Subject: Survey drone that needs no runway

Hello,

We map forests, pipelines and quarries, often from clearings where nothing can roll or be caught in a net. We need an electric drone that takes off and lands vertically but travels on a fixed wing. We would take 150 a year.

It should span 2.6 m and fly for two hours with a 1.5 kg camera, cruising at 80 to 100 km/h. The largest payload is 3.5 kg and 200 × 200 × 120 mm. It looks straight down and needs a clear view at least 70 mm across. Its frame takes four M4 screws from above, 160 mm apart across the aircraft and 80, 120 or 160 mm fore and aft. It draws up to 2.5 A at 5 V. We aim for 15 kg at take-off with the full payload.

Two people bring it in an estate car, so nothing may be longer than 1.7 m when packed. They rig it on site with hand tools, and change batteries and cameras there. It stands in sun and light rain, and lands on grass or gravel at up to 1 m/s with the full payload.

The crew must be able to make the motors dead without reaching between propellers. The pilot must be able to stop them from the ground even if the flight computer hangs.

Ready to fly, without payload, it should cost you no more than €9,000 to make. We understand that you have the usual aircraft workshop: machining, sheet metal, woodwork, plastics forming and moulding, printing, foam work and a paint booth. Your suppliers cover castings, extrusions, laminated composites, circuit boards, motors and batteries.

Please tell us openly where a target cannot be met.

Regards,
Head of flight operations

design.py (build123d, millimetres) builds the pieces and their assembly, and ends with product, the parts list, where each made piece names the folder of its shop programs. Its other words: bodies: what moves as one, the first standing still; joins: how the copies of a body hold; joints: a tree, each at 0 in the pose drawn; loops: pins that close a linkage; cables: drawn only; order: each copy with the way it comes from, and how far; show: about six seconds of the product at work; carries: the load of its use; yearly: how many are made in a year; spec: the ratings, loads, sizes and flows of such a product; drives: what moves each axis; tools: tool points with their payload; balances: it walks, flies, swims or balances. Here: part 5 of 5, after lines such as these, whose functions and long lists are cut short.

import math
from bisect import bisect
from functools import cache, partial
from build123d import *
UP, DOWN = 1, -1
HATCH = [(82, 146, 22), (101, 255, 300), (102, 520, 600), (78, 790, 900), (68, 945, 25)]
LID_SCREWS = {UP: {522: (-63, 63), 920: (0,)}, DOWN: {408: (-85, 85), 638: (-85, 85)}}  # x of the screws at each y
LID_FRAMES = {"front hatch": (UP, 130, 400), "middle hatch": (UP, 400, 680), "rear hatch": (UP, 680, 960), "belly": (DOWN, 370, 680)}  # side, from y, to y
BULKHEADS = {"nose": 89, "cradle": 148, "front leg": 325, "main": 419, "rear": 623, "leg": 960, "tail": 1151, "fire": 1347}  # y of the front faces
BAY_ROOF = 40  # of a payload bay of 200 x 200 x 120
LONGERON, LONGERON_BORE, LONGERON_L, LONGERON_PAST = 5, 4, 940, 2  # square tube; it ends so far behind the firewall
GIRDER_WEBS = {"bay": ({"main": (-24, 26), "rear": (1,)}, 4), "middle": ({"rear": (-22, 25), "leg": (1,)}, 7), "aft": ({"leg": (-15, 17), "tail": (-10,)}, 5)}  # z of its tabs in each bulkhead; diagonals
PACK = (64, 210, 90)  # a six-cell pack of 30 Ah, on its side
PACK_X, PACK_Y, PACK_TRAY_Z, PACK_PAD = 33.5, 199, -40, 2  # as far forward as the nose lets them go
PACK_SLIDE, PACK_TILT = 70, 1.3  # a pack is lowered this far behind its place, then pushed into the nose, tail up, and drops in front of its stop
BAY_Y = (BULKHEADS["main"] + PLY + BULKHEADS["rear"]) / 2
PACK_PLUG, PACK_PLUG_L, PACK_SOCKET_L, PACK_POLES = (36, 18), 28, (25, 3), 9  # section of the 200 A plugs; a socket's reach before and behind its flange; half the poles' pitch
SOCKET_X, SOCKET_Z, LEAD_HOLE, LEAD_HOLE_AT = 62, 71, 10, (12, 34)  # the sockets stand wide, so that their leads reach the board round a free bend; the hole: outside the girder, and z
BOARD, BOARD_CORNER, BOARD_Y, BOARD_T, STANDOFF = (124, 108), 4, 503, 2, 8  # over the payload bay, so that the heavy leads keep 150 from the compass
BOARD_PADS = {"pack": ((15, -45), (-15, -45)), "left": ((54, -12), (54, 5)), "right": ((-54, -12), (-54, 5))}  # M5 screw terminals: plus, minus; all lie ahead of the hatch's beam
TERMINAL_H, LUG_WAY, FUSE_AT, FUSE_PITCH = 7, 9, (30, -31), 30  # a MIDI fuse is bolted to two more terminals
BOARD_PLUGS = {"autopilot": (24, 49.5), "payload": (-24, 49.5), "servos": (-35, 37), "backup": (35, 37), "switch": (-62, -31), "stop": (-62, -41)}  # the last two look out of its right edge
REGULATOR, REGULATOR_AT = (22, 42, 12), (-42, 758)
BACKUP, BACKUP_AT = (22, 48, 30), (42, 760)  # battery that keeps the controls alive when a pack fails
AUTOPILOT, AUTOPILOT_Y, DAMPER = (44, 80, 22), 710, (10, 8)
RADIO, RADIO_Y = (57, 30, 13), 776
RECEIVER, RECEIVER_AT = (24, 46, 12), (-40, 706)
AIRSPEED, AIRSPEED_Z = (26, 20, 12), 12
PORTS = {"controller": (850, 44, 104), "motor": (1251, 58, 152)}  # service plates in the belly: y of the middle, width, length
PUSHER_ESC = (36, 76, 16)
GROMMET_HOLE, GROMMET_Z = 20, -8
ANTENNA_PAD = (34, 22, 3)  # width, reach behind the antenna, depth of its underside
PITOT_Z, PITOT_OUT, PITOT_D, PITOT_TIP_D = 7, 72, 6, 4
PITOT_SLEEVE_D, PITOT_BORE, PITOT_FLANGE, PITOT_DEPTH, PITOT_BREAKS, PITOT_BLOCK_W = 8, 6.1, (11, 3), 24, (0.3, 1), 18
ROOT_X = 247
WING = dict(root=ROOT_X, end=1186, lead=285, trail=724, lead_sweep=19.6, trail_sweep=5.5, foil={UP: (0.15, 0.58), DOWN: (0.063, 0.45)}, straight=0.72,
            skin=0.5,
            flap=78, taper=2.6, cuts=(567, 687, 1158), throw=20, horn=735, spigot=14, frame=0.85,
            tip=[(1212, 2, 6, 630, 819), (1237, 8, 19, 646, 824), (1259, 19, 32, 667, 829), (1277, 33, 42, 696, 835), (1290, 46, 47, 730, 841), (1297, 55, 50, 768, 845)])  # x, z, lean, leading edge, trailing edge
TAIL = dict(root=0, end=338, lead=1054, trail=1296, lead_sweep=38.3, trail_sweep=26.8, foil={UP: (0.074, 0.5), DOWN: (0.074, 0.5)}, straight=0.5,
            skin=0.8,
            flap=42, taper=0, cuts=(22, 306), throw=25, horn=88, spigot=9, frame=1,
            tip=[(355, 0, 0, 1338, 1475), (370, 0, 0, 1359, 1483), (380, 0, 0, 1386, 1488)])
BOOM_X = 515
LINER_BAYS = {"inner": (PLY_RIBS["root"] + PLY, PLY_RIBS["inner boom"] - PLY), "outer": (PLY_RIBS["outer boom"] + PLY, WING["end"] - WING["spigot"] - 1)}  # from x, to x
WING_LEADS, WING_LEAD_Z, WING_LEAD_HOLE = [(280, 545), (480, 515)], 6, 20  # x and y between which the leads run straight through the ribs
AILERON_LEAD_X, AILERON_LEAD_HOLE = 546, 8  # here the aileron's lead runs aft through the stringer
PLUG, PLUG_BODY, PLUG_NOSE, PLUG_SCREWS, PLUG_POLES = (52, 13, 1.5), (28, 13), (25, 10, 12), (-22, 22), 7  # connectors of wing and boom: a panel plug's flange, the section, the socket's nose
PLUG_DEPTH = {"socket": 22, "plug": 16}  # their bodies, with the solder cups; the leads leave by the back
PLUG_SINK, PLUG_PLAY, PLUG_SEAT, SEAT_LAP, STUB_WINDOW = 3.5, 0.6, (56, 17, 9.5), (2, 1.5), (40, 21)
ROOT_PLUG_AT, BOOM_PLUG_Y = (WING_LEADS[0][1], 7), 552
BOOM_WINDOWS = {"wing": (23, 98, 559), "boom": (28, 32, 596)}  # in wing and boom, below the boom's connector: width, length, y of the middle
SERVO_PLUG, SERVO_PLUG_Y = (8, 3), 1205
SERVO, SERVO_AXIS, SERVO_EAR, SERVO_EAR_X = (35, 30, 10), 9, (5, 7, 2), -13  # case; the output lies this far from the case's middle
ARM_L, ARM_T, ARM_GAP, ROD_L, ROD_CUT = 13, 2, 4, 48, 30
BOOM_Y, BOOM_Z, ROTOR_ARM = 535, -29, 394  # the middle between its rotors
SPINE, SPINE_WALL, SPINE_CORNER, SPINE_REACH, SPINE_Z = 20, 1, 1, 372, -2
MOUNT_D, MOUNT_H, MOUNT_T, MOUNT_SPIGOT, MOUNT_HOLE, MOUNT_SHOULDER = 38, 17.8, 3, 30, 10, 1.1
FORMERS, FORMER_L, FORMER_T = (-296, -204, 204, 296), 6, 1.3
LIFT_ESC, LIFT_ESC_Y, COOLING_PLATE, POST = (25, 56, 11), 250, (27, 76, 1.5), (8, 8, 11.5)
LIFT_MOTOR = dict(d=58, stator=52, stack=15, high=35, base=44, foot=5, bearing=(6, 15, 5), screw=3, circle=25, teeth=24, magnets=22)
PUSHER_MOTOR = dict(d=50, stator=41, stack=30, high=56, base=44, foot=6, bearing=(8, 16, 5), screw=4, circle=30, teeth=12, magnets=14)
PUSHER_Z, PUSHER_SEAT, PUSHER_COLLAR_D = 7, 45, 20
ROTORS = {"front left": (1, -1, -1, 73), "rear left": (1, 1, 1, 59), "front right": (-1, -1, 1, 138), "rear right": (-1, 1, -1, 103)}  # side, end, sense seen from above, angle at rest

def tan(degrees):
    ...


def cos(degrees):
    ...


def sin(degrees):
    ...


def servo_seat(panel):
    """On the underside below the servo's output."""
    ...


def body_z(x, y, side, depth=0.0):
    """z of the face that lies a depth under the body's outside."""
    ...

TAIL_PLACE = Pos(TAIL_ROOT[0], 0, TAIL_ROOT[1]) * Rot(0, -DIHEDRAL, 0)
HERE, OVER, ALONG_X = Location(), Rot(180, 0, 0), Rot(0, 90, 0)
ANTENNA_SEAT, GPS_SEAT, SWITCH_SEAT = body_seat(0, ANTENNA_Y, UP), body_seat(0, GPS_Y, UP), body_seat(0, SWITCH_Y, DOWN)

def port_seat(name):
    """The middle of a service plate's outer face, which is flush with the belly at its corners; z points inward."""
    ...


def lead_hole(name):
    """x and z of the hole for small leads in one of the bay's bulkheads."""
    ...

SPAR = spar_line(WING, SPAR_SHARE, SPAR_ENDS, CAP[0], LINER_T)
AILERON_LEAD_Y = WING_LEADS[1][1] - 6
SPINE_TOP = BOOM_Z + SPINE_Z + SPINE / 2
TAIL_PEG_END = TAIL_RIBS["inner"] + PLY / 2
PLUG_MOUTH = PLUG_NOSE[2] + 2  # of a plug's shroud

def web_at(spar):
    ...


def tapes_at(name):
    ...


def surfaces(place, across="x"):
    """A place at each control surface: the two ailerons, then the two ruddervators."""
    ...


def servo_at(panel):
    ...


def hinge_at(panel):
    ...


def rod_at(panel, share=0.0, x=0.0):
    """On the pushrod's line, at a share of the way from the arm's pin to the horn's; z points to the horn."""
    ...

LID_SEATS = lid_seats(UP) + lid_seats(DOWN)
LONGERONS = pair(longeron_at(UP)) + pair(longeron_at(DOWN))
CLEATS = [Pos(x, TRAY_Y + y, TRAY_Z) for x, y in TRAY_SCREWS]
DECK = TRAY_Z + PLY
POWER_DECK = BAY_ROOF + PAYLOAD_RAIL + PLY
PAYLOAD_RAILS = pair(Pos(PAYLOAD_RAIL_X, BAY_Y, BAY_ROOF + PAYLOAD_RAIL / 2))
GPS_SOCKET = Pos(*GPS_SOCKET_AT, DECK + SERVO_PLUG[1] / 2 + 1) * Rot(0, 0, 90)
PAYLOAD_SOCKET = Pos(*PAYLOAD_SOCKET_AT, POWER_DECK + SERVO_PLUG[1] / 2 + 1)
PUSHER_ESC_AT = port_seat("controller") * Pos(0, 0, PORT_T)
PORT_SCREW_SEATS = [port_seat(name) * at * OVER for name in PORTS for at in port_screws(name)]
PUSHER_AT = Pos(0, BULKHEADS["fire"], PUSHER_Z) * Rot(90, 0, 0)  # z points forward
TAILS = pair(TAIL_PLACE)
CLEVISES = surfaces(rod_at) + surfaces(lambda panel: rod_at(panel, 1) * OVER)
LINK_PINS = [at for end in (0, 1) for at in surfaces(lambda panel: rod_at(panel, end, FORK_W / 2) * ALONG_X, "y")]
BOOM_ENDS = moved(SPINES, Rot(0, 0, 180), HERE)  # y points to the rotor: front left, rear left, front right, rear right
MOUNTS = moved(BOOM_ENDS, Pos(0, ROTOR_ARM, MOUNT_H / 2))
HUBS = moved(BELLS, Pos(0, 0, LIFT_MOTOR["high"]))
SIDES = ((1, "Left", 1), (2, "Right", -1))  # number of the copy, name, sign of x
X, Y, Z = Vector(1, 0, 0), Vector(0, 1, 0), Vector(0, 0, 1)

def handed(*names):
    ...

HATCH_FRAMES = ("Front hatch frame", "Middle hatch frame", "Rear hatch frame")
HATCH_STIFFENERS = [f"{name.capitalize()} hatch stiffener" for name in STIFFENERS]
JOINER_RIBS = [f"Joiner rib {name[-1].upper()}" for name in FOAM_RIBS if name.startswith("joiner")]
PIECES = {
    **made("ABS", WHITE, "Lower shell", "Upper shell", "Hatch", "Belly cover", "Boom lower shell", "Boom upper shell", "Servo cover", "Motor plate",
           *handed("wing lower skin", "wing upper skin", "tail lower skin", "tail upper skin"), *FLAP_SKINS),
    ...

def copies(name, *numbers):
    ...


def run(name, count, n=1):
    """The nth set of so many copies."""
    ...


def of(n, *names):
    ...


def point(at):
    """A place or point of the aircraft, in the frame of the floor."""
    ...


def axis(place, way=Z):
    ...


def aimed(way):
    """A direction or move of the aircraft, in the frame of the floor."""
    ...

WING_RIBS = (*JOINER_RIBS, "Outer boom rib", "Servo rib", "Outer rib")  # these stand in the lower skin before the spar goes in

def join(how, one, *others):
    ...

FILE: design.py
def body_joins():
    walls = [*of(1, "Front leg frame", "Main bulkhead", "Rear bulkhead", "Leg bulkhead", "Tail bulkhead", "Firewall", *handed("nose tape", "flank tape")), *run("Stub rib", 2)]
    joins = join("glue", "Lower shell-1", "Upper shell-1", *walls, *run("Keel", 2), *of(1, *handed("leg saddle"), "Leg block", "Nose bulkhead", "Pack cradle", "Belly frame", "Controller port frame", "Motor port frame", "Switch pad"))
    joins += join("glue", "Upper shell-1", *walls, *of(1, *HATCH_FRAMES, "Pitot block", "Left tail stub", "Right tail stub", "Antenna pad"), *run("Lock block", 2))
    joins += join("glue", "Hatch seal-1", *of(1, *HATCH_FRAMES)) + join("snap", "Power board-1", "Terminal cover-1")
    joins += join("glue", "Hatch-1", *of(1, "Hatch tongue", *HATCH_STIFFENERS), *run("Screw retainer", 3)) + join("glue", "Pitot sleeve-1", "Pitot block-1", "Pitot tube-1") + join("glue", "Window ring-1", "Belly cover-1", "Window glass-1")
    joins += join("glue", "Leg bulkhead-1", "Antenna pad-1") + join("glue", "Power tray-1", *run("Payload rail", 2)) + join("glue", "Pack cradle-1", "Pack tray-1")
    joins += join("snap", "Tail bulkhead-1", "Grommet-1") + join("crimp", "Antenna cap-1", "Antenna rod-1")  # the antenna is sold so
    joins += [[leg, sole, "glue"] for leg, sole in zip([*run("Front leg", 2), "Rear leg-1"], run("Sole", 3))]
    joins += join("glue", "Avionics tray-1", *of(1, "Backup battery", "Radio", "Receiver", "Servo regulator", "Satellite socket"), *run("Damper", 4)) + join("glue", "Autopilot-1", *run("Damper", 4))
    joins += [[*of(1, *names), "glue"] for names in (("Hatch", "Satellite antenna"), ("Nose bulkhead", "Airspeed sensor"), ("Controller plate", "Pusher controller"), ("Power tray", "Payload socket"))]
    for n, side, _ in SIDES:
        longerons = copies("Longeron", n, n + 2)
        joins += [entry for longeron in longerons for entry in join("glue", longeron, *of(1, "Main bulkhead", "Rear bulkhead", "Leg bulkhead", "Tail bulkhead", "Firewall"))]
        joins += [entry for name, (ends, _) in GIRDER_WEBS.items() for entry in join("glue", f"{name.capitalize()} web-{n}", *longerons, *[f"{end.capitalize()} bulkhead-1" for end in ends])]
        joins += join("glue", f"Payload rail-{n}", "Main bulkhead-1", "Rear bulkhead-1")
        joins += join("glue", f"Pack rail-{n}", "Pack cradle-1", "Front leg frame-1", "Main bulkhead-1", "Pack tray-1")
        joins += join("glue", f"Tray rail-{n}", "Rear bulkhead-1", "Leg bulkhead-1", *run("Cleat", 2, n))
        joins += join("glue", f"Keel-{n}", "Leg bulkhead-1", "Tail bulkhead-1", "Leg block-1") + join("glue", f"{side} leg saddle-1", "Front leg frame-1", *of(n, "Stub rib"), *run("Leg nut", 2, n))
        joins += join("glue", f"Stub rib-{n}", *of(1, "Front leg frame", "Main bulkhead", "Rear bulkhead", "Main body sleeve", "Rear body sleeve"), f"Lock block-{n}")
        joins += join("glue", "Main bulkhead-1", *of(n, "Lock block", "Pack socket")) + join("glue", "Pack tray-1", *of(n, "Pack pad", "Pack stop"))
        joins += join("glue", f"{side} tail stub-1", "Tail bulkhead-1")
        joins += join("tie", f"Pack-{n}", *run("Strap", 2, n)) + join("tie", "Pack tray-1", *run("Strap", 2, n))
        joins += [[*of(n, f"{name} socket", f"{name} plug"), "press"] for name in ("Pack", "Root", "Boom", "Servo")]  # sprung contacts hold a plug, and a hand pulls it
    joins += join("press", "Satellite socket-1", "Satellite plug-1")  # likewise
    frames = [name for name, (side, y0, y1) in LID_FRAMES.items() for y, xs in LID_SCREWS[side].items() if y0 < y < y1 for _ in xs]
    joins += [[f"Lid insert-{k}", f"{name.capitalize()} frame-1", "press"] for k, name in enumerate(frames, 1)]
    joins += [[f"Cleat insert-{k}", f"Cleat-{k}", "press"] for k in range(1, len(CLEATS) + 1)]
    return joins + join("glue", "Leg block-1", *run("Leg nut", 2, 3))


def sandwich(name, n):
    """The core, the lower skin and the upper skin of the nth surface of that name."""
    core = f"Ruddervator core-{n}" if name == "Ruddervator" else f"{SIDES[n - 1][1]} {name.lower()} core-1"
    return [core, *of(n, f"{name} lower skin", f"{name} upper skin")]


def surface_joins(name, k, *panel):
    """A control surface with its horn, and its hinge between the panel's upper skin and hinge spar."""
    n = 2 - k % 2
    core, lower, upper = sandwich(name, n)
    return join("glue", core, lower, upper) + join("glue", lower, f"Horn-{k}") + join("glue", f"{name} hinge-{n}", core, upper, *panel)


def wing_joins(n, side):
    lower, upper, tape, tip = of(1, *[f"{side} wing {name}" for name in ("lower skin", "upper skin", "tape", "tip")])
    inboard, outboard = of(n, "Root rib", *JOINER_RIBS, "Inner boom rib"), of(n, "Outer boom rib", "Servo rib", "Outer rib")
    caps, boom_ribs = copies("Spar cap", n, n + 2), (inboard[-1], outboard[0])
    joins = join("glue", lower, upper, f"Servo frame-{n}") + join("glue", f"Stringer-{n}", *outboard[1:])
    for face, skin, cap in zip(("lower", "upper"), (lower, upper), caps):
        inner, outer = (f"{side} {bay} {face} liner-1" for bay in LINER_BAYS)
        joins += join("glue", skin, inner, outer, tape, tip, inboard[0], *boom_ribs, f"Aileron spar-{n}")
        joins += join("glue", inner, cap, *inboard[1:-1]) + join("glue", outer, cap, *outboard[1:], f"Stringer-{n}")
    joins += join("glue", f"Root web-{n}", *caps, *inboard) + join("glue", f"Spar web-{n}", *caps, inboard[-1], *outboard)
    joins += [entry for name in ("Main", "Rear") for entry in join("glue", f"{name} wing sleeve-{n}", *inboard)] + join("glue", inboard[0], *of(n, "Lock tab", "Connector seat"))
    for end in ("Front", "Rear"):
        joins += join("glue", f"{end} hard point-{n}", *boom_ribs, f"{end} boom sleeve-{n}")
    joins += join("glue", f"Plug clip-{n}", *boom_ribs) + join("snap", f"Plug clip-{n}", f"Boom socket-{n}")
    return joins + join("glue", *sandwich("Trailing edge", n), f"Aileron spar-{n}") + surface_joins("Aileron", n, upper, f"Aileron spar-{n}")


def tail_joins(n, side):
    lower, upper = of(1, f"{side} tail lower skin", f"{side} tail upper skin")
    inside = [f"{side} tail tip-1", *of(n, "Tail tape", "Tail root rib", "Tail inner rib", "Tail spar", "Ruddervator spar")]
    joins = join("glue", lower, upper, *inside, f"Servo frame-{n + 2}") + join("glue", upper, *inside)
    joins += join("glue", f"Tail root rib-{n}", *of(n, "Tail shoe", "Tail rod", "Tail lock tab", "Tail pin", "Servo plug")) + join("glue", f"Tail inner rib-{n}", f"Tail pin-{n}")
    joins += join("glue", f"Tail shoe-{n}", *of(n, "Tail spar", "Tail rod"))
    return joins + surface_joins("Ruddervator", n + 2, upper, f"Ruddervator spar-{n}")


def boom_joins(n):
    formers, collars = run("Boom former", len(FORMERS), n), copies("Collar", n, n + 2)
    joins = join("glue", f"Boom spine-{n}", *formers, *collars, *run("Motor mount", 2, n), *run("Plate post", 4, n))
    joins += [[collar, nut, "glue"] for collar, nut in zip(collars, copies("Boom nut", n, n + 2))]
    joins += [[*of(k, *names), "glue"] for k in (2 * n - 1, 2 * n) for names in (("Motor mount", "Cross pin"), ("Lift cooling plate", "Lift controller"))]
    inside = [*formers, *of(n, *handed("boom tape"))]
    return joins + join("glue", f"Boom lower shell-{n}", f"Boom upper shell-{n}", *inside) + join("glue", f"Boom upper shell-{n}", *inside)


JOINS = body_joins() + [entry for n, side, _ in SIDES for entry in wing_joins(n, side) + tail_joins(n, side) + boom_joins(n)]
JOINS += [[f"Link pin-{k}", f"Pin clip-{k}", "snap"] for k in range(1, len(LINK_PINS) + 1)]

# ---------------------------------------------------------------- The product: axes

SURFACES = {"left aileron": WING, "right aileron": WING, "left ruddervator": TAIL, "right ruddervator": TAIL}
# With cables and board, but without its backup battery of 65 g, the aircraft weighs 13.9 kg, and balances at y 484; with the full payload, 17.4 kg at y 492, which is 4 to 7 % of the mean chord ahead of the neutral point. 300 g on the nose bulkhead add 2 %.
# A front rotor then hovers at 48 N, 7600 rpm and 0.98 N m, a rear one at 38 N. 9700 rpm takes the peak torque and gives 77 N: in trim, 1.6 times the weight
LIFT_DRIVE = dict(rated=1.0, peak=1.6, speed=58200)  # 27 A and 44 A
PUSHER_DRIVE = dict(rated=0.9, peak=1.4, speed=54000)  # 24 A and 37 A; 9000 rpm. An upright blade is 52 above the ground, and meets it once the aircraft rocks back 11 degrees on its rear foot
SERVO_DRIVE = dict(rated=0.35, peak=1.0, speed=500)  # at the servo's output
BODIES, JOINTS, LOOPS, DRIVES = {"frame": ["Lower shell-1"]}, [], [], []

for k, (name, (_, _, sense, _)) in enumerate(ROTORS.items(), 1):
    rotor = f"{name} rotor"
    blades = f"{'Anticlockwise' if sense > 0 else 'Clockwise'} propeller-{(k + 1) // 2}"
    BODIES[rotor] = [*of(k, "Lift rotor", "Lift magnet ring", "Clamp plate"), blades, *run("Propeller screw", 2, k)]
    JOINTS.append({"name": rotor, "type": "hinge", "on": "frame", "moves": rotor, "at": point(HUBS[k - 1]), "axis": aimed(Z * sense)})
    DRIVES.append({"joint": rotor, "by": of(k, "Lift stator", "Lift magnet ring"), **LIFT_DRIVE})

BODIES["pusher"] = of(1, "Pusher rotor", "Pusher magnet ring", "Pusher propeller", "Propeller washer", "Propeller nut")
JOINTS.append({"name": "pusher", "type": "hinge", "on": "frame", "moves": "pusher", "at": point(PUSHER_AT), "axis": aimed(-Y)})
DRIVES.append({"joint": "pusher", "by": of(1, "Pusher stator", "Pusher magnet ring"), **PUSHER_DRIVE})

for k, (name, panel) in enumerate(SURFACES.items(), 1):
    hinge, servo, arm_pin, horn_pin = (surfaces(place)[k - 1] for place in (hinge_at, servo_at, rod_at, lambda panel: rod_at(panel, 1)))
    line, n, surface = aimed(axis(hinge, X)), 2 - k % 2, name.split()[1].capitalize()
    ratio = (horn_pin.position - hinge.position).length / ARM_L
    BODIES[name] = [*sandwich(surface, n), f"Horn-{k}"]
    BODIES[f"{name} arm"] = of(k, "Servo output")
    BODIES[f"{name} pushrod"] = [f"Pushrod-{k}", *[copy for end in (k, k + 4) for copy in of(end, "Clevis", "Rod nut", "Link pin", "Pin clip")]]
    JOINTS += [  # a servo turns 60 degrees each way, and its controller uses 38; arm and pushrod have no range of their own, as the linkage leads them
        {"name": name, "type": "hinge", "on": "frame", "moves": name, "at": point(hinge), "axis": line, "range": [-panel["throw"], panel["throw"]],
         "flexes": f"{surface} hinge-{n}"},
        {"name": f"{name} arm", "type": "hinge", "on": "frame", "moves": f"{name} arm", "at": point(servo), "axis": line},
        {"name": f"{name} pushrod", "type": "hinge", "on": f"{name} arm", "moves": f"{name} pushrod", "at": point(arm_pin), "axis": line}]
    LOOPS.append({"between": [f"{name} pushrod", name], "at": point(horn_pin), "axis": line})
    DRIVES.append({"joint": name, "by": of(k, "Servo case", "Servo output"), **{word: round(value * (1 / ratio if word == "speed" else ratio), 2) for word, value in SERVO_DRIVE.items()}})

# ---------------------------------------------------------------- The product: order of assembly


def put(names, way=None, travel=60):
    return {"put": names, "from": aimed(way), "travel": travel} if way else {"put": names}


def led(names, *moves, **more):
    """Put in along several straight moves, which are given from its place outward."""
    return {"put": names, "path": [aimed(move) for move in moves], **more}


def group(name, steps, way, travel):
    """Built aside, then put in as one."""
    return [{"group": name, "steps": steps}, put([f"@{name}"], way, travel)]


def each(names, ways, travel=30):
    return [put([name], axis(way) if isinstance(way, Location) else way, travel) for name, way in zip(names, ways)]


def motor_unit(name, k):
    return [*of(k, f"{name} base", f"{name} stator", f"{name} magnet ring", f"{name} rotor"), *run(f"{name} bearing", 2, k)]


def frame_steps():
    nuts = lambda seat, n: [put([f"{seat}-1"]), put(run("Leg nut", 2, n), Z, 50)]
    legs = [put(["Front leg frame-1"]), *[step for n, side, _ in SIDES for step in group(f"{side} saddle", nuts(f"{side} leg saddle", n), -Y, 50)]]
    keel = [*nuts("Leg block", 3), *each(run("Keel", 2), (X, -X), 20), put(["Tail bulkhead-1"], Y, 20)]
    power = [put(["Power tray-1"]), put([*run("Standoff", 4), "Payload socket-1"], Z), put(run("Standoff screw", 4), -Z)]
    steps = [put(["Main bulkhead-1"]), put(run("Bay web", 2) + run("Payload rail", 2), Y), put(run("Pack rail", 2), -Y), put(["Pack tray-1"], -Z), put(["Pack cradle-1"], -Y), put(["Rear bulkhead-1"], Y),
             put(run("Tray rail", 2) + run("Middle web", 2), Y), put(["Leg bulkhead-1"], Y), put(run("Aft web", 2), Y), put(run("Cleat", 4), Z), put(run("Cleat insert", 4), Z),
             *group("power tray", power, Z, 70), put(run("Pack socket", 2), -Y), put(run("Pack stop", 2), Z), *group("leg frame", legs, -Z, 120), *group("keel", keel, Y, 20),
             *each(run("Longeron", 4), LONGERONS, LONGERON_L), put(["Firewall-1"], Y, 20)]
    for n, side, sign in SIDES:
        steps += group(f"{side} stub", [put([f"Stub rib-{n}"]), put([f"Lock block-{n}"], -X * sign)], X * sign, 60)
    return steps + [put(of(1, "Main body sleeve", "Rear body sleeve"), X, 2 * ROOT_X + 20)]


def body_steps():
    belly, back, ports, chin = LID_SEATS[3:], LID_SEATS[:3], [axis(port_seat(name)) for name in PORTS], axis(SWITCH_SEAT)
    upper = [put(["Upper shell-1"]), *each(of(1, *HATCH_FRAMES, "Pitot block", "Antenna pad"), [-Z] * 5, 130), *each(run("Lid insert", 3), back), put(["Hatch seal-1"], Z),
             put(["Antenna socket-1"], -axis(ANTENNA_SEAT), 80), put(["Antenna nut-1"], axis(ANTENNA_SEAT))]
    tray = [put(["Avionics tray-1"]), put([*run("Damper", 4), *of(1, "Radio", "Receiver", "Servo regulator", "Satellite socket")], Z), put(["Autopilot-1"], Z)]
    controller = [put(["Controller plate-1"]), put(["Pusher controller-1"], ports[0])]
    return [put(["Lower shell-1"]), put(of(1, *handed("nose tape", "flank tape"), "Belly frame", "Controller port frame", "Motor port frame", "Switch pad"), Z, 130),
            *each(copies("Lid insert", 4, 5, 6, 7), belly), *each(of(1, "Arming switch", "Switch nut"), (-chin, chin), 40),
            *group("frame", frame_steps(), Z, 130), put(["Nose bulkhead-1"], Z, 80), put(["Grommet-1"], Y, 20), put(["Airspeed sensor-1"], Z, 80),
            *group("avionics", tray, Z, 160), put(run("Tray screw", 4), Z), put(["Power board-1"], Z), put(run("Board screw", 4), Z), *group("back", upper, Z, 130), put(["Terminal cover-1"], Z),
            *each(of(1, *handed("tail stub")), [axis(at, X) * sign for at, sign in zip(TAILS, (1, -1))], 80),
            led(motor_unit("Pusher", 1), -Y * 103, -Z * 100), put(run("Pusher screw", 4), Y), put(["Motor plate-1"], -ports[1]),
            *group("controller", controller, -ports[0], 50), *each(run("Port screw", len(PORT_SCREW_SEATS)), PORT_SCREW_SEATS),
            put(["Pitot sleeve-1"], -Y), put(["Pitot tube-1"], -Y), put(run("Front leg", 2) + ["Rear leg-1"], -Z), put(run("Leg screw", 6), -Z), put(run("Sole", 3), -Z)]


def sandwich_steps(name, n, up, way):
    """A surface is bonded aside, with its hinge under its upper skin, and is put to its panel from that way."""
    core, lower, upper = sandwich(name, n)
    hinge = [put([f"{name} hinge-{n}"], up)] * (f"{name} hinge" in PIECES)
    return group(f"{name.lower()} {n}", [put([lower]), put([core], up), *hinge, put([upper], up)], way, 90)


def linkage_steps(k):
    """Fits a control surface's horn, servo and linkage."""
    seat, ends = surfaces(servo_seat)[k - 1], (k, k + 4)
    down, ways, pins = -axis(seat), [-axis(CLEVISES[end - 1]) for end in ends], [LINK_PINS[end - 1] for end in ends]
    rod = [put([f"Pushrod-{k}"]), *each(copies("Rod nut", *ends), ways), *each(copies("Clevis", *ends), ways)]
    return [put([f"Horn-{k}"], down), put(of(k, "Servo case", "Servo output"), down),
            put(run("Servo screw", 2, k), down), put([f"Servo cover-{k}"], down), put(run("Cover screw", 2, k), down), *group(f"pushrod {k}", rod, down, 40),
            *each(copies("Link pin", *ends), pins, 12), *each(copies("Pin clip", *ends), [axis(pin, X) for pin in pins], 12)]


def wing_steps(n, side, sign):
    """A wing is closed on its own body, which is its jig: sleeves and lock tab are bonded while they sit on the joiners and under the lock screw."""
    root = [put([f"Root rib-{n}"]), put(of(n, "Lock tab", "Connector seat"), X * sign)]
    along = axis(web_at(SPAR), X)
    along = Vector(sign * along.X, along.Y)
    spar = [put([f"Root web-{n}"]), *group(f"{side} root", root, -along, 20), put([f"Inner boom rib-{n}"], along, 20), put([f"Spar web-{n}"], along, 20)]
    liners = lambda face: [f"{side} {bay} {face} liner-1" for bay in LINER_BAYS]
    open_wing = [put([f"{side} wing lower skin-1"]), put(liners("lower"), Z), put(of(n, "Spar cap", "Aileron spar", "Servo frame") + of(1, f"{side} wing tip"), Z), put([f"{side} wing tape-1"], Z),
                 put(of(n, *WING_RIBS), Z, 70), *group(f"{side} spar", spar, Z, 70), put([f"Spar cap-{n + 2}", *of(n, "Stringer", "Front hard point", "Rear hard point", "Plug clip")], Z),
                 put([f"Root plug-{n}"], -X * sign, 30), put([*run("Connector screw", 2, n), f"Root socket-{n}"], -X * sign, 30)]
    return [put(of(n, "Main wing sleeve", "Rear wing sleeve"), X * sign, 280), *group(f"{side} wing", open_wing, X * sign, 290), put([f"Wing lock screw-{n}"], Z),
            *sandwich_steps("Aileron", n, Z, Z), *group(f"{side} wing top", [put([f"{side} wing upper skin-1"]), put(liners("upper"), -Z)], Z, 60),
            put(of(n, "Front boom sleeve", "Rear boom sleeve"), Z, 70), *sandwich_steps("Trailing edge", n, Z, axis(tapes_at("aileron")[n - 1], Y)), *linkage_steps(n)]


def tail_steps(n, side, sign):
    up, out = axis(TAILS[n - 1]), axis(TAILS[n - 1], X) * sign
    root = [put([f"Tail root rib-{n}"]), put(of(n, "Tail lock tab", "Tail shoe"), out), put([f"Tail spar-{n}"], up)]
    return [put([f"{side} tail lower skin-1"]), put(of(n, "Tail tape", "Ruddervator spar"), up), *group(f"{side} tail root", root, up, 40), put([f"Tail inner rib-{n}", f"Servo frame-{n + 2}", f"{side} tail tip-1"], up),
            put(of(n, "Tail rod", "Tail pin", "Servo plug"), -out, 90), *sandwich_steps("Ruddervator", n, up, up), put([f"{side} tail upper skin-1"], up), *linkage_steps(n + 2), put([f"Servo socket-{n}"], -out, 20)]


def boom_steps(n):
    formers, ends = run("Boom former", len(FORMERS), n), (2 * n - 1, 2 * n)
    collar = lambda k, way: group(f"collar {k}", [put([f"Collar-{k}"]), put([f"Boom nut-{k}"], -Z)], way, 380)
    cooled = [step for k in ends for step in group(f"lift controller {k}", [put([f"Lift cooling plate-{k}"]), put([f"Lift controller-{k}"], Z)], -Z, 60)]
    return [put([f"Boom spine-{n}"]), *collar(n, -Y), *collar(n + 2, Y), put(formers[1:2], -Y, 200), put(formers[2:3], Y, 200), put(formers[:1], -Y, 100), put(formers[3:], Y, 100),
            put(run("Plate post", 4, n), -Z), *each(copies("Motor mount", *ends), (-Y, Y), 60), put(copies("Cross pin", *ends), X, 30),
            *group(f"lower shell {n}", [put([f"Boom lower shell-{n}"]), put(of(n, *handed("boom tape")), Z)], -Z, 60), put([f"Boom upper shell-{n}"], Z), *cooled,
            put(run("Plate screw", 4, n), -Z), *[put(motor_unit("Lift", k), Z) for k in ends], put(run("Motor screw", 8, n), -Z)]


def rigging_steps():
    """Wings, booms and tail panels come off for transport. Each is plugged by hand on slack leads, and then pushed home."""
    steps = [put(of(1, "Main joiner", "Rear joiner"), X, 800)]
    for n, side, sign in SIDES:
        plugged = [put([f"Boom socket-{n}"]), put([f"Boom plug-{n}"], Y, 20)]
        steps += [*wing_steps(n, side, sign), *group(f"{side} boom connector", plugged, -Z, 50), *group(f"{side} boom", boom_steps(n), -Z, 80),
                  put(of(n, "Front boom screw", "Rear boom screw"), Z, 80), *group(f"{side} tail", tail_steps(n, side, sign), axis(TAILS[n - 1], X) * sign, 70),
                  put([f"Tail lock screw-{n}"], axis(TAILS[n - 1]))]
    hatch = [put(["Hatch-1"]), put(["Hatch tongue-1", *run("Screw retainer", 3)], -Z), put(of(1, *HATCH_STIFFENERS), -Z), put(["Satellite antenna-1"], Z)]
    hook, toe = Vector(0, HATCH[0][1], body_z(0, HATCH[0][1], UP)), Vector(0, PACK_Y - PACK[1] / 2, PACK_TRAY_Z + PACK_PAD)
    cover = [put(["Belly cover-1"]), put(["Window ring-1"], Z), put(["Window glass-1"], Z)]
    return steps + [
        put(run("Anticlockwise propeller", 2) + run("Clockwise propeller", 2), Z), put(run("Clamp plate", 4), Z), put(run("Propeller screw", 8), Z),
        *each(of(1, "Pusher propeller", "Propeller washer", "Propeller nut"), (Y, Y, Y), 60), put(of(1, "Antenna cap", "Antenna rod"), axis(ANTENNA_SEAT)),
        put(run("Pack pad", 2), Z, 180), led(run("Pack", 2), (0, PACK_SLIDE, PACK_SLIDE * tan(PACK_TILT)), Z * 180, turn={"at": point(toe), "axis": [1, 0, 0], "angle": PACK_TILT}),
        {"put": run("Strap", 4), "in_place": "tied"}, put(["Backup battery-1"], Z, 180), led(run("Pack plug", 2), -Y * 16, Z * 70), led(["Satellite plug-1"], Y * 8, Z * 140),
        {"group": "hatch", "steps": hatch}, led(["@hatch"], (0, 12, 4), Z * 80, turn={"at": point(hook), "axis": [1, 0, 0], "angle": 1}),
        *group("belly cover", cover, -Z, 60), *each(run("Lid screw", len(LID_SEATS)), LID_SEATS)]


# ---------------------------------------------------------------- The product: cables

RED, DARK, SIGNAL = "red rubber", "black rubber", "grey rubber"


def lead(d, finish, *corners, at=HERE):
    """A cable along straights, bent round each corner at five diameters, or as wide as the straights allow."""
    corners = [(corner if isinstance(corner, Location) else at * Pos(corner)).position for corner in corners]
    runs = [b - a for a, b in zip(corners, corners[1:])]
    needs = [0, *(5 * d * tan(u.get_angle(v) / 2) for u, v in zip(runs, runs[1:])), 0]
    share = [min(1, (u.length - 0.5) / (a + b or 1)) for u, a, b in zip(runs, needs, needs[1:])]
    through = [(corners[0], runs[0])]
    for k, (u, v) in enumerate(zip(runs, runs[1:])):
        reach = needs[k + 1] * min(share[k], share[k + 1])
        through += [(corners[k + 1] - u.normalized() * reach, u), (corners[k + 1] + v.normalized() * reach, v)]
    return {"d": d, "finish": finish, "through": [["frame", point(p), aimed(way.normalized())] for p, way in [*through, (corners[-1], runs[-1])]]}


def on_both(cables):
    """Cables of the left side, and their twins on the right."""
    flip = lambda v: [-v[0], *v[1:]]
    return cables + [{**cable, "through": [[body, flip(p), flip(way)] for body, p, way in cable["through"]]} for cable in cables]


BOARD_TOP, PILOT_TOP = POWER_DECK + STANDOFF + BOARD_T, DECK + DAMPER[1] + AUTOPILOT[2] * 0.6
PILOT_FRONT, PILOT_REAR = (AUTOPILOT_Y + way * (AUTOPILOT[1] / 2 - 8) for way in (-1, 1))
OVER_GIRDER, BESIDE_BAY = (124, 53), 121  # x and z at which the wing's leads pass over the girder, and the x at which leads pass the bay


def from_board(name, height):
    """Up from one of the board's plugs."""
    x, y = BOARD_PLUGS[name]
    return [(x, BOARD_Y + y, z) for z in (BOARD_TOP + 5, height)]


def from_edge(name, reach):
    """Out of one of the plugs in the board's right edge."""
    x, y = BOARD_PLUGS[name]
    return [(x - out, BOARD_Y + y, BOARD_TOP + 3) for out in (0, reach)]


def terminals(name, lug=1):
    """Where the lugs of a pair of heavy leads lie, so high over the board's terminals, and their colours."""
    return [(Vector(x, BOARD_Y + y, BOARD_TOP + TERMINAL_H + lug), colour) for (x, y), colour in zip(BOARD_PADS[name], (RED, DARK))]


def to_pilot(x, y, height):
    return [(x, y, height), (x, y, PILOT_TOP - 3)]


def to_regulator(x, y, height):
    return [(REGULATOR_AT[0] + x, REGULATOR_AT[1] + y, z) for z in (height, DECK + REGULATOR[2])]

def supply_cables():
    """Each pack's leads; the link between the sockets' inner poles; plus and minus from their outer poles, round a quarter circle; and the board's small leads."""
    plug_end, socket_end = BULKHEADS["main"] - PACK_SOCKET_L[0] - PACK_PLUG_L, BULKHEADS["main"] + PACK_SOCKET_L[1]
    back, high, inner, outer = PACK_Y + PACK[1] / 2, PACK_TRAY_Z + PACK[2] - 8, SOCKET_X - PACK_POLES, SOCKET_X + PACK_POLES
    cables = [lead(7, colour, (x - way * 12, back, high), (x - way * 12, back + 16, high), (x, plug_end - 16, SOCKET_Z), (x, plug_end, SOCKET_Z))
              for way in (1, -1) for x, colour in ((way * SOCKET_X + PACK_POLES, RED), (way * SOCKET_X - PACK_POLES, DARK))]
    cables.append(lead(7, RED, *[(way * inner, socket_end + out, SOCKET_Z) for way, out in ((1, 0), (1, 21.7), (-1, 21.7), (-1, 0))]))
    cables += [lead(7, colour, (way * outer, socket_end, SOCKET_Z), (way * outer, lug.Y, lug.Z), lug) for way, (lug, colour) in zip((1, -1), terminals("pack"))]
    (x, y, z), (receiver_x, receiver_y), top = PAYLOAD_SOCKET.position, RECEIVER_AT, BOARD_TOP + 20
    return cables + [
        lead(2.5, SIGNAL, *from_board("autopilot", top), (20, 624, 62), *to_pilot(9.8, PILOT_FRONT, 40)),
        lead(2.5, SIGNAL, *from_board("servos", top), (-42, 624, 62), *to_regulator(-5, -12, 30)),
        lead(3, SIGNAL, *from_board("backup", top), (42, 624, 62), *[(BACKUP_AT[0] - 7, BACKUP_AT[1] - 15, high) for high in (30, DECK + BACKUP[2])]),
        lead(1.5, SIGNAL, *from_edge("stop", 9), (-69, 480, POWER_DECK + 3), (-69, 585, POWER_DECK + 3), (-52, 624, 60), (receiver_x, receiver_y - 15, 30), (receiver_x, receiver_y - 15, DECK + RECEIVER[2])),
        lead(3, SIGNAL, *to_regulator(4, 12, 16)[::-1], *to_pilot(-10, PILOT_REAR, 16)),
        lead(2, SIGNAL, *from_board("payload", top - 4), (x - 30, y - 2, top - 4), (x - 30, y - 2, z), (x - 13, y - 2, z)),
        lead(1.5, SIGNAL, *to_pilot(-9.5, PILOT_FRONT, 50)[::-1], (x, 624, 56), (x - 24, y + 24, z), (x - 24, y + 2, z), (x - 13, y + 2, z))]


def wing_cables():
    """From the board, round a loop of slack, to the left wing's socket; and from its plug to the boom's socket and the aileron."""
    (y, z), (over_x, over_z), (first, last) = ROOT_PLUG_AT, OVER_GIRDER, WING_LEADS
    socket_end, plug_end = ROOT_X + PLUG_SINK - PLUG_MOUTH - PLUG_DEPTH["socket"], ROOT_X + PLUG_SINK + PLUG_DEPTH["plug"]
    to_boom = lambda up: [(BOOM_X, end, WING_LEAD_Z + up) for end in (last[1], BOOM_PLUG_Y - PLUG_DEPTH["socket"])]
    cables = []
    for (lug, colour), way in zip(terminals("left"), (-1, 1)):
        pole, close, wide = y + way * PLUG_POLES, lug.Y - 5 * way, 3 * way
        loop = [(138 - wide, close + 8, z), (138 - wide, 596 + wide, z), (180 + wide, 596 + wide, z), (180 + wide, pole, z)]
        cables += [lead(4.8, colour, lug, (80, lug.Y, lug.Z), (over_x, close, over_z), *loop, (socket_end, pole, z)),
                   lead(4.8, colour, (plug_end, pole, z), (first[0], y + 5 * way, WING_LEAD_Z), (*last, WING_LEAD_Z + 5 * way), *to_boom(way * PLUG_POLES))]
    servo = servo_at(WING) * Pos(-ARM_GAP - SERVO[0], -SERVO_AXIS - 10, 0)
    return cables + [
        lead(3.5, SIGNAL, *to_pilot(14, PILOT_FRONT, 20)[::-1], (70, 688, 14), (112, 688, 6), (BESIDE_BAY, 655, -24), (BESIDE_BAY, 610, -24), (132, 470, -24), (162, 470, -2), (162, y, 0), (195, y, z - 3), (socket_end, y, z - 3)),
        lead(2.5, SIGNAL, (plug_end, y, z), (*first, WING_LEAD_Z), (*last, WING_LEAD_Z), *to_boom(0)),
        lead(2.5, SIGNAL, (plug_end, y, z + 4), (*first, WING_LEAD_Z + 6), (last[0], AILERON_LEAD_Y, WING_LEAD_Z), *[(AILERON_LEAD_X, end, WING_LEAD_Z) for end in (AILERON_LEAD_Y, 610)], servo * Pos(-25, 0), servo)]


def boom_cables(end):
    """From the left boom's plug down beside the spine to one controller, and on to its motor; y runs toward that motor."""
    back, bend = BOOM_PLUG_Y + PLUG_MOUTH + PLUG_DEPTH["plug"], BOOM_WINDOWS["boom"][2] + 2 + 2 * end
    inner, outer, low, top = LIFT_ESC_Y - LIFT_ESC[1] / 2, LIFT_ESC_Y + LIFT_ESC[1] / 2, LIFT_ESC[2] / 2 - SPINE / 2 - POST[2], MOUNT_H / 2 + LIFT_MOTOR["foot"] / 2
    at, cables = BOOM_ENDS[end > 0], []
    for way, colour, beside in ((-1, RED, BOOM_Z + 2), (1, DARK, BOOM_Z - 2)):
        pole = WING_LEAD_Z + way * PLUG_POLES + 1.8 * end
        down = [Pos(BOOM_X + way * x, y, z) for x, y, z in ((3, back, pole), (3, bend, pole), (15, bend, beside))]
        cables.append(lead(3.5, colour, *down, (way * end * 15.5, 150, -6), (way * end * 8.5, 192, low), (way * end * 8.5, inner, low), at=at))
    down = [Pos(BOOM_X + end * x, y, z) for x, y, z in ((1, back, WING_LEAD_Z), (1, back + 23, WING_LEAD_Z), (1, back + 23, SPINE_TOP + 3), (19, back + 23, SPINE_TOP + 1), (19, back + 23 + end * 25, BOOM_Z))]
    cables.append(lead(1.8, SIGNAL, *down, (19, 160, -8), (12, 196, low + 0.5), (12, inner, low + 0.5), at=at))
    for x, z, angle in ((7, low, 44), (-7, low, -44), (10.6, low + 0.5, 57)):
        rim = lambda radius, z=top: (radius * sin(angle), ROTOR_ARM - radius * cos(angle), z)
        cables.append(lead(3, DARK, (x, outer, z), (x, 305, z), (math.copysign(abs(x) + 8, x), 335, -8), rim(39, -2), rim(34), rim(LIFT_MOTOR["base"] / 2), at=at))
    return cables


def tail_cables():
    servo = TAIL_PLACE * servo_at(TAIL) * Pos(-ARM_GAP - SERVO[0], -SERVO_AXIS - 10, 0)
    along = lambda x: TAIL_PLACE * Pos(x, SERVO_PLUG_Y)
    return [lead(2.5, SIGNAL, *to_pilot(13, PILOT_REAR, 12)[::-1], (26, 826, 12), (26, 1050, 6), (2, 1125, GROMMET_Z + 4), (2, SERVO_PLUG_Y, GROMMET_Z + 4), along(-62), along(-13)),
            lead(2.5, SIGNAL, along(9), along(TAIL_PEG_END + 6), servo * Pos(-12, 0), servo)]


def pusher_cables():
    """Plus and minus lie on the right wing's lugs, and run side by side round the right of the bay."""
    end = lambda x, way, beyond=0: PUSHER_ESC_AT * Pos(x, way * (PUSHER_ESC[1] / 2 + beyond), PUSHER_ESC[2] / 2)
    cables = []
    for (lug, colour), y, z, x in zip(terminals("right", 6), (532, 539), (-16.5, -11), (-3, 3)):
        cables.append(lead(4.8, colour, lug, (-72, lug.Y, lug.Z), (-88, y, lug.Z - 7), (-BESIDE_BAY, y, OVER_GIRDER[1] + 2), (-BESIDE_BAY, y, z), (-BESIDE_BAY, 690, z), (x - 100, 720 - x, z - 40), end(x, -1, 40 + x), end(x, -1)))
    top = lambda high: PUSHER_ESC_AT * Pos(12, -20, PUSHER_ESC[2] + high)
    cables.append(lead(1.8, SIGNAL, *to_pilot(0, PILOT_REAR, 6)[::-1], (12, 828, 6), top(0)))
    base, low, side = BULKHEADS["fire"] - PUSHER_MOTOR["foot"] / 2, GROMMET_Z - 2.5, PUSHER_MOTOR["d"] / 2 + 10
    for k in (-1, 0, 1):
        x, z = 4.1 * k, -5 * k
        rim = math.sqrt(PUSHER_MOTOR["base"] ** 2 / 4 - (z - PUSHER_Z) ** 2)
        cables.append(lead(4, DARK, end(x, 1), end(x, 1, 16), (x, 948, low), (x, 1215, low), (side, 1275, z), (side, base, z), (rim, base, z)))
    return cables


def avionics_cables():
    gps, coax, switch = GPS_SEAT, ANTENNA_SEAT * Pos(0, 0, -ANTENNA_PAD[2] - 9), SWITCH_SEAT * Pos(0, 0, -18)
    sensor, side, low, (wall, high), (aft, _) = BULKHEADS["nose"] - AIRSPEED[2], AUTOPILOT[0] / 2, DECK + DAMPER[1] + 6, lead_hole("main"), lead_hole("rear")
    along_wall = lambda way: [(way * 52, 76, 16), (way * 74, 92, 16), (way * 76, 335, 16), (way * wall, 398, high), (way * wall, 440, high)]  # outside the packs' way
    plug, socket = (GPS_SOCKET * Pos(x, 0) for x in (9, -13))
    return [
        lead(3, DARK, gps, gps * Pos(0, 0, -30), (0, 900, 36), (46, 900, 30), (plug.position.X, 740, 20), plug * Pos(20, 0), plug),  # 500 long: the hatch is lifted, then unplugged
        lead(2, DARK, socket, socket * Pos(-12, 0), (socket.position.X, 660, 8), *to_pilot(0, PILOT_FRONT, 8)),
        lead(2.5, DARK, coax, coax * Pos(0, 0, -24), (-20, 950, 8), (-20, 830, DECK + 7), (-20, RADIO_Y + RADIO[1] / 2, DECK + 7)),
        lead(2.5, SIGNAL, (-5, RADIO_Y - 5, DECK + RADIO[2]), (-5, RADIO_Y - 5, 2), *to_pilot(-3, PILOT_REAR, 2)),
        lead(2, SIGNAL, (RECEIVER_AT[0], RECEIVER_AT[1] + 15, DECK + RECEIVER[2]), (RECEIVER_AT[0], RECEIVER_AT[1] + 15, 5), *to_pilot(-16, PILOT_REAR, 5)),
        lead(2.5, SIGNAL, switch, switch * Pos(0, 0, -12), *along_wall(-1), (-OVER_GIRDER[0] - 2, BOARD_Y + BOARD_PLUGS["switch"][1], OVER_GIRDER[1]), *from_edge("switch", 24)[::-1]),
        lead(2, SIGNAL, (AIRSPEED[0] / 2, sensor + 6, AIRSPEED_Z), (30, sensor + 4, AIRSPEED_Z), *along_wall(1), (aft, 610, high), (aft, 660, high), (100, 690, 22), (side + 12, 700, 22), (side + 12, 700, low), (side, 700, low)),
        *[lead(3, "clear", (way * 1.5, PITOT_DEPTH + 6, PITOT_Z), (way * 1.5, 45, PITOT_Z), (way * 5, sensor - 15, AIRSPEED_Z), (way * 5, sensor, AIRSPEED_Z)) for way in (1, -1)]]


SPIN = [f"{name} rotor" for name in ROTORS]


def stick(roll, pitch, yaw):
    """The surfaces' angles for shares of full stick."""
    return {"left aileron": WING["throw"] * roll, "right aileron": -WING["throw"] * roll, "left ruddervator": TAIL["throw"] * (pitch + yaw), "right ruddervator": TAIL["throw"] * (pitch - yaw)}


product = {
    "name": "VTOL fixed-wing survey aircraft, 2.6 m",
    "yearly": 150,
    "pieces": PIECES,
    "bodies": BODIES,
    "joins": JOINS,
    "joints": JOINTS,
    "loops": LOOPS,
    "drives": DRIVES,
    "tools": [{"on": "Payload rail-1", "at": point((0, BAY_Y, BAY_ROOF)), "payload_kg": 3.5}],
    "carries": [{"on": run("Payload rail", 2), "newtons": 35}],
    "balances": True,  # it flies
    # Rails
    #   44.4 V, 50.4 V charged: two packs in series through their 200 A anti-spark plugs, 6 AWG to the power board's 250 A terminals. There the drives' current passes a 175 A MIDI fuse, the shunts and a switch of four MOSFETs;
    #     940 uF and a clamp diode steady the bus. 72 A in hover, 109 A in transition, 213 A for seconds with all five motors at their peak.
    #   5 V 3 A for the avionics and 5 V 3 A for the payload: two converters on the board, each behind a 2 A fuse.
    #   8.4 V 8 A for the servos: the servo regulator, behind a 10 A fuse on the board, as it draws up to 7.5 A from the backup battery; the autopilot's servo rail hands it on.
    #   These three are fed ahead of the main fuse and the switch, so the aircraft still glides under control when either is open.
    #   11.1 V from the backup battery, which is plugged in with the packs: when they fail, diodes on the board let it feed the avionics' converter and the servo regulator, and nothing else.
    # Loads
    #   Lift motors: a 60 A controller each. 10 AWG from a 180 A pair of terminals through the 100 A root and boom connectors (88 A at the peak), 12 AWG in the boom, three 14 AWG phases. Signals from the autopilot go the same way.
    #   Pusher motor: a 120 A controller, 10 AWG from the right wing's terminals (125 A together), three 12 AWG phases, a signal lead from the autopilot.
    #   Aileron servos: the autopilot, through the root connector. Ruddervator servos: the autopilot, through the plug in each tail stub.
    #   Satellite antenna, radio, receiver, airspeed sensor and current signal: inputs of the autopilot, a lead each. Two hoses join pitot tube and airspeed sensor; coax joins radio and rod antenna.
    #   Payload: 5 V from the board and a trigger from the autopilot, at the socket on the power tray.
    #   Stop: the arming switch under the nose and the receiver's switching output each open the MOSFETs by a lead of their own, whatever the autopilot does; the controllers' signal inputs are isolated.
    #     With neither contact of that switch closed, the board opens them on the ground; in flight it holds its last state until the autopilot reports the landing. Packs, hatch and propellers are handled with it off. The motors have no brakes or encoders.
    # The heavy leads end in M5 lugs on the board's terminals, under their cover, and each pair is tied side by side. Leads are tied to each bulkhead and plywood rib that they pass.
    # Motors, controllers and servos part at plugs in their leads; they and all connectors have slack to be drawn out. Lugs, ties, those plugs and the slack, but for the loop at each wing root, are not drawn
    "cables": supply_cables() + on_both(wing_cables() + boom_cables(-1) + boom_cables(1) + tail_cables()) + pusher_cables() + avionics_cables(),
    "order": body_steps() + rigging_steps(),
    "show": [
        {"move": stick(1, 0, 1), "seconds": 0.6},
        {"move": stick(-1, 1, 0), "seconds": 0.8},
        {"move": {**stick(0, 0, 0), **dict.fromkeys(SPIN, 360)}, "seconds": 0.8},
        {"move": dict.fromkeys(SPIN, 1800), "seconds": 1.4, "steady": True},
        {"move": {**stick(0, -0.4, 0), **dict.fromkeys(SPIN, 2880), "pusher": 1080}, "seconds": 1.2, "steady": True},
        {"move": {**stick(0.6, 0.2, 0.3), "pusher": 2520}, "seconds": 1.2, "steady": True}],
    "spec": {"size": [2600, None, None], "volts": 44.4,
             "grams": 11500,
             "loads": [{"on": "Motor mount-1", "newtons": 77, "way": aimed(Z), "at": point(MOUNTS[0])},  # full thrust
                       {"on": "Firewall-1", "newtons": 55, "way": aimed(-Y), "at": point(PUSHER_AT)},
                       *[{"on": f"Payload rail-{n}", "newtons": 290, "way": aimed(-Z), "at": point(at)} for n, at in enumerate(PAYLOAD_RAILS, 1)]]},  # the full payload at 17 g, landing at 1 m/s
}
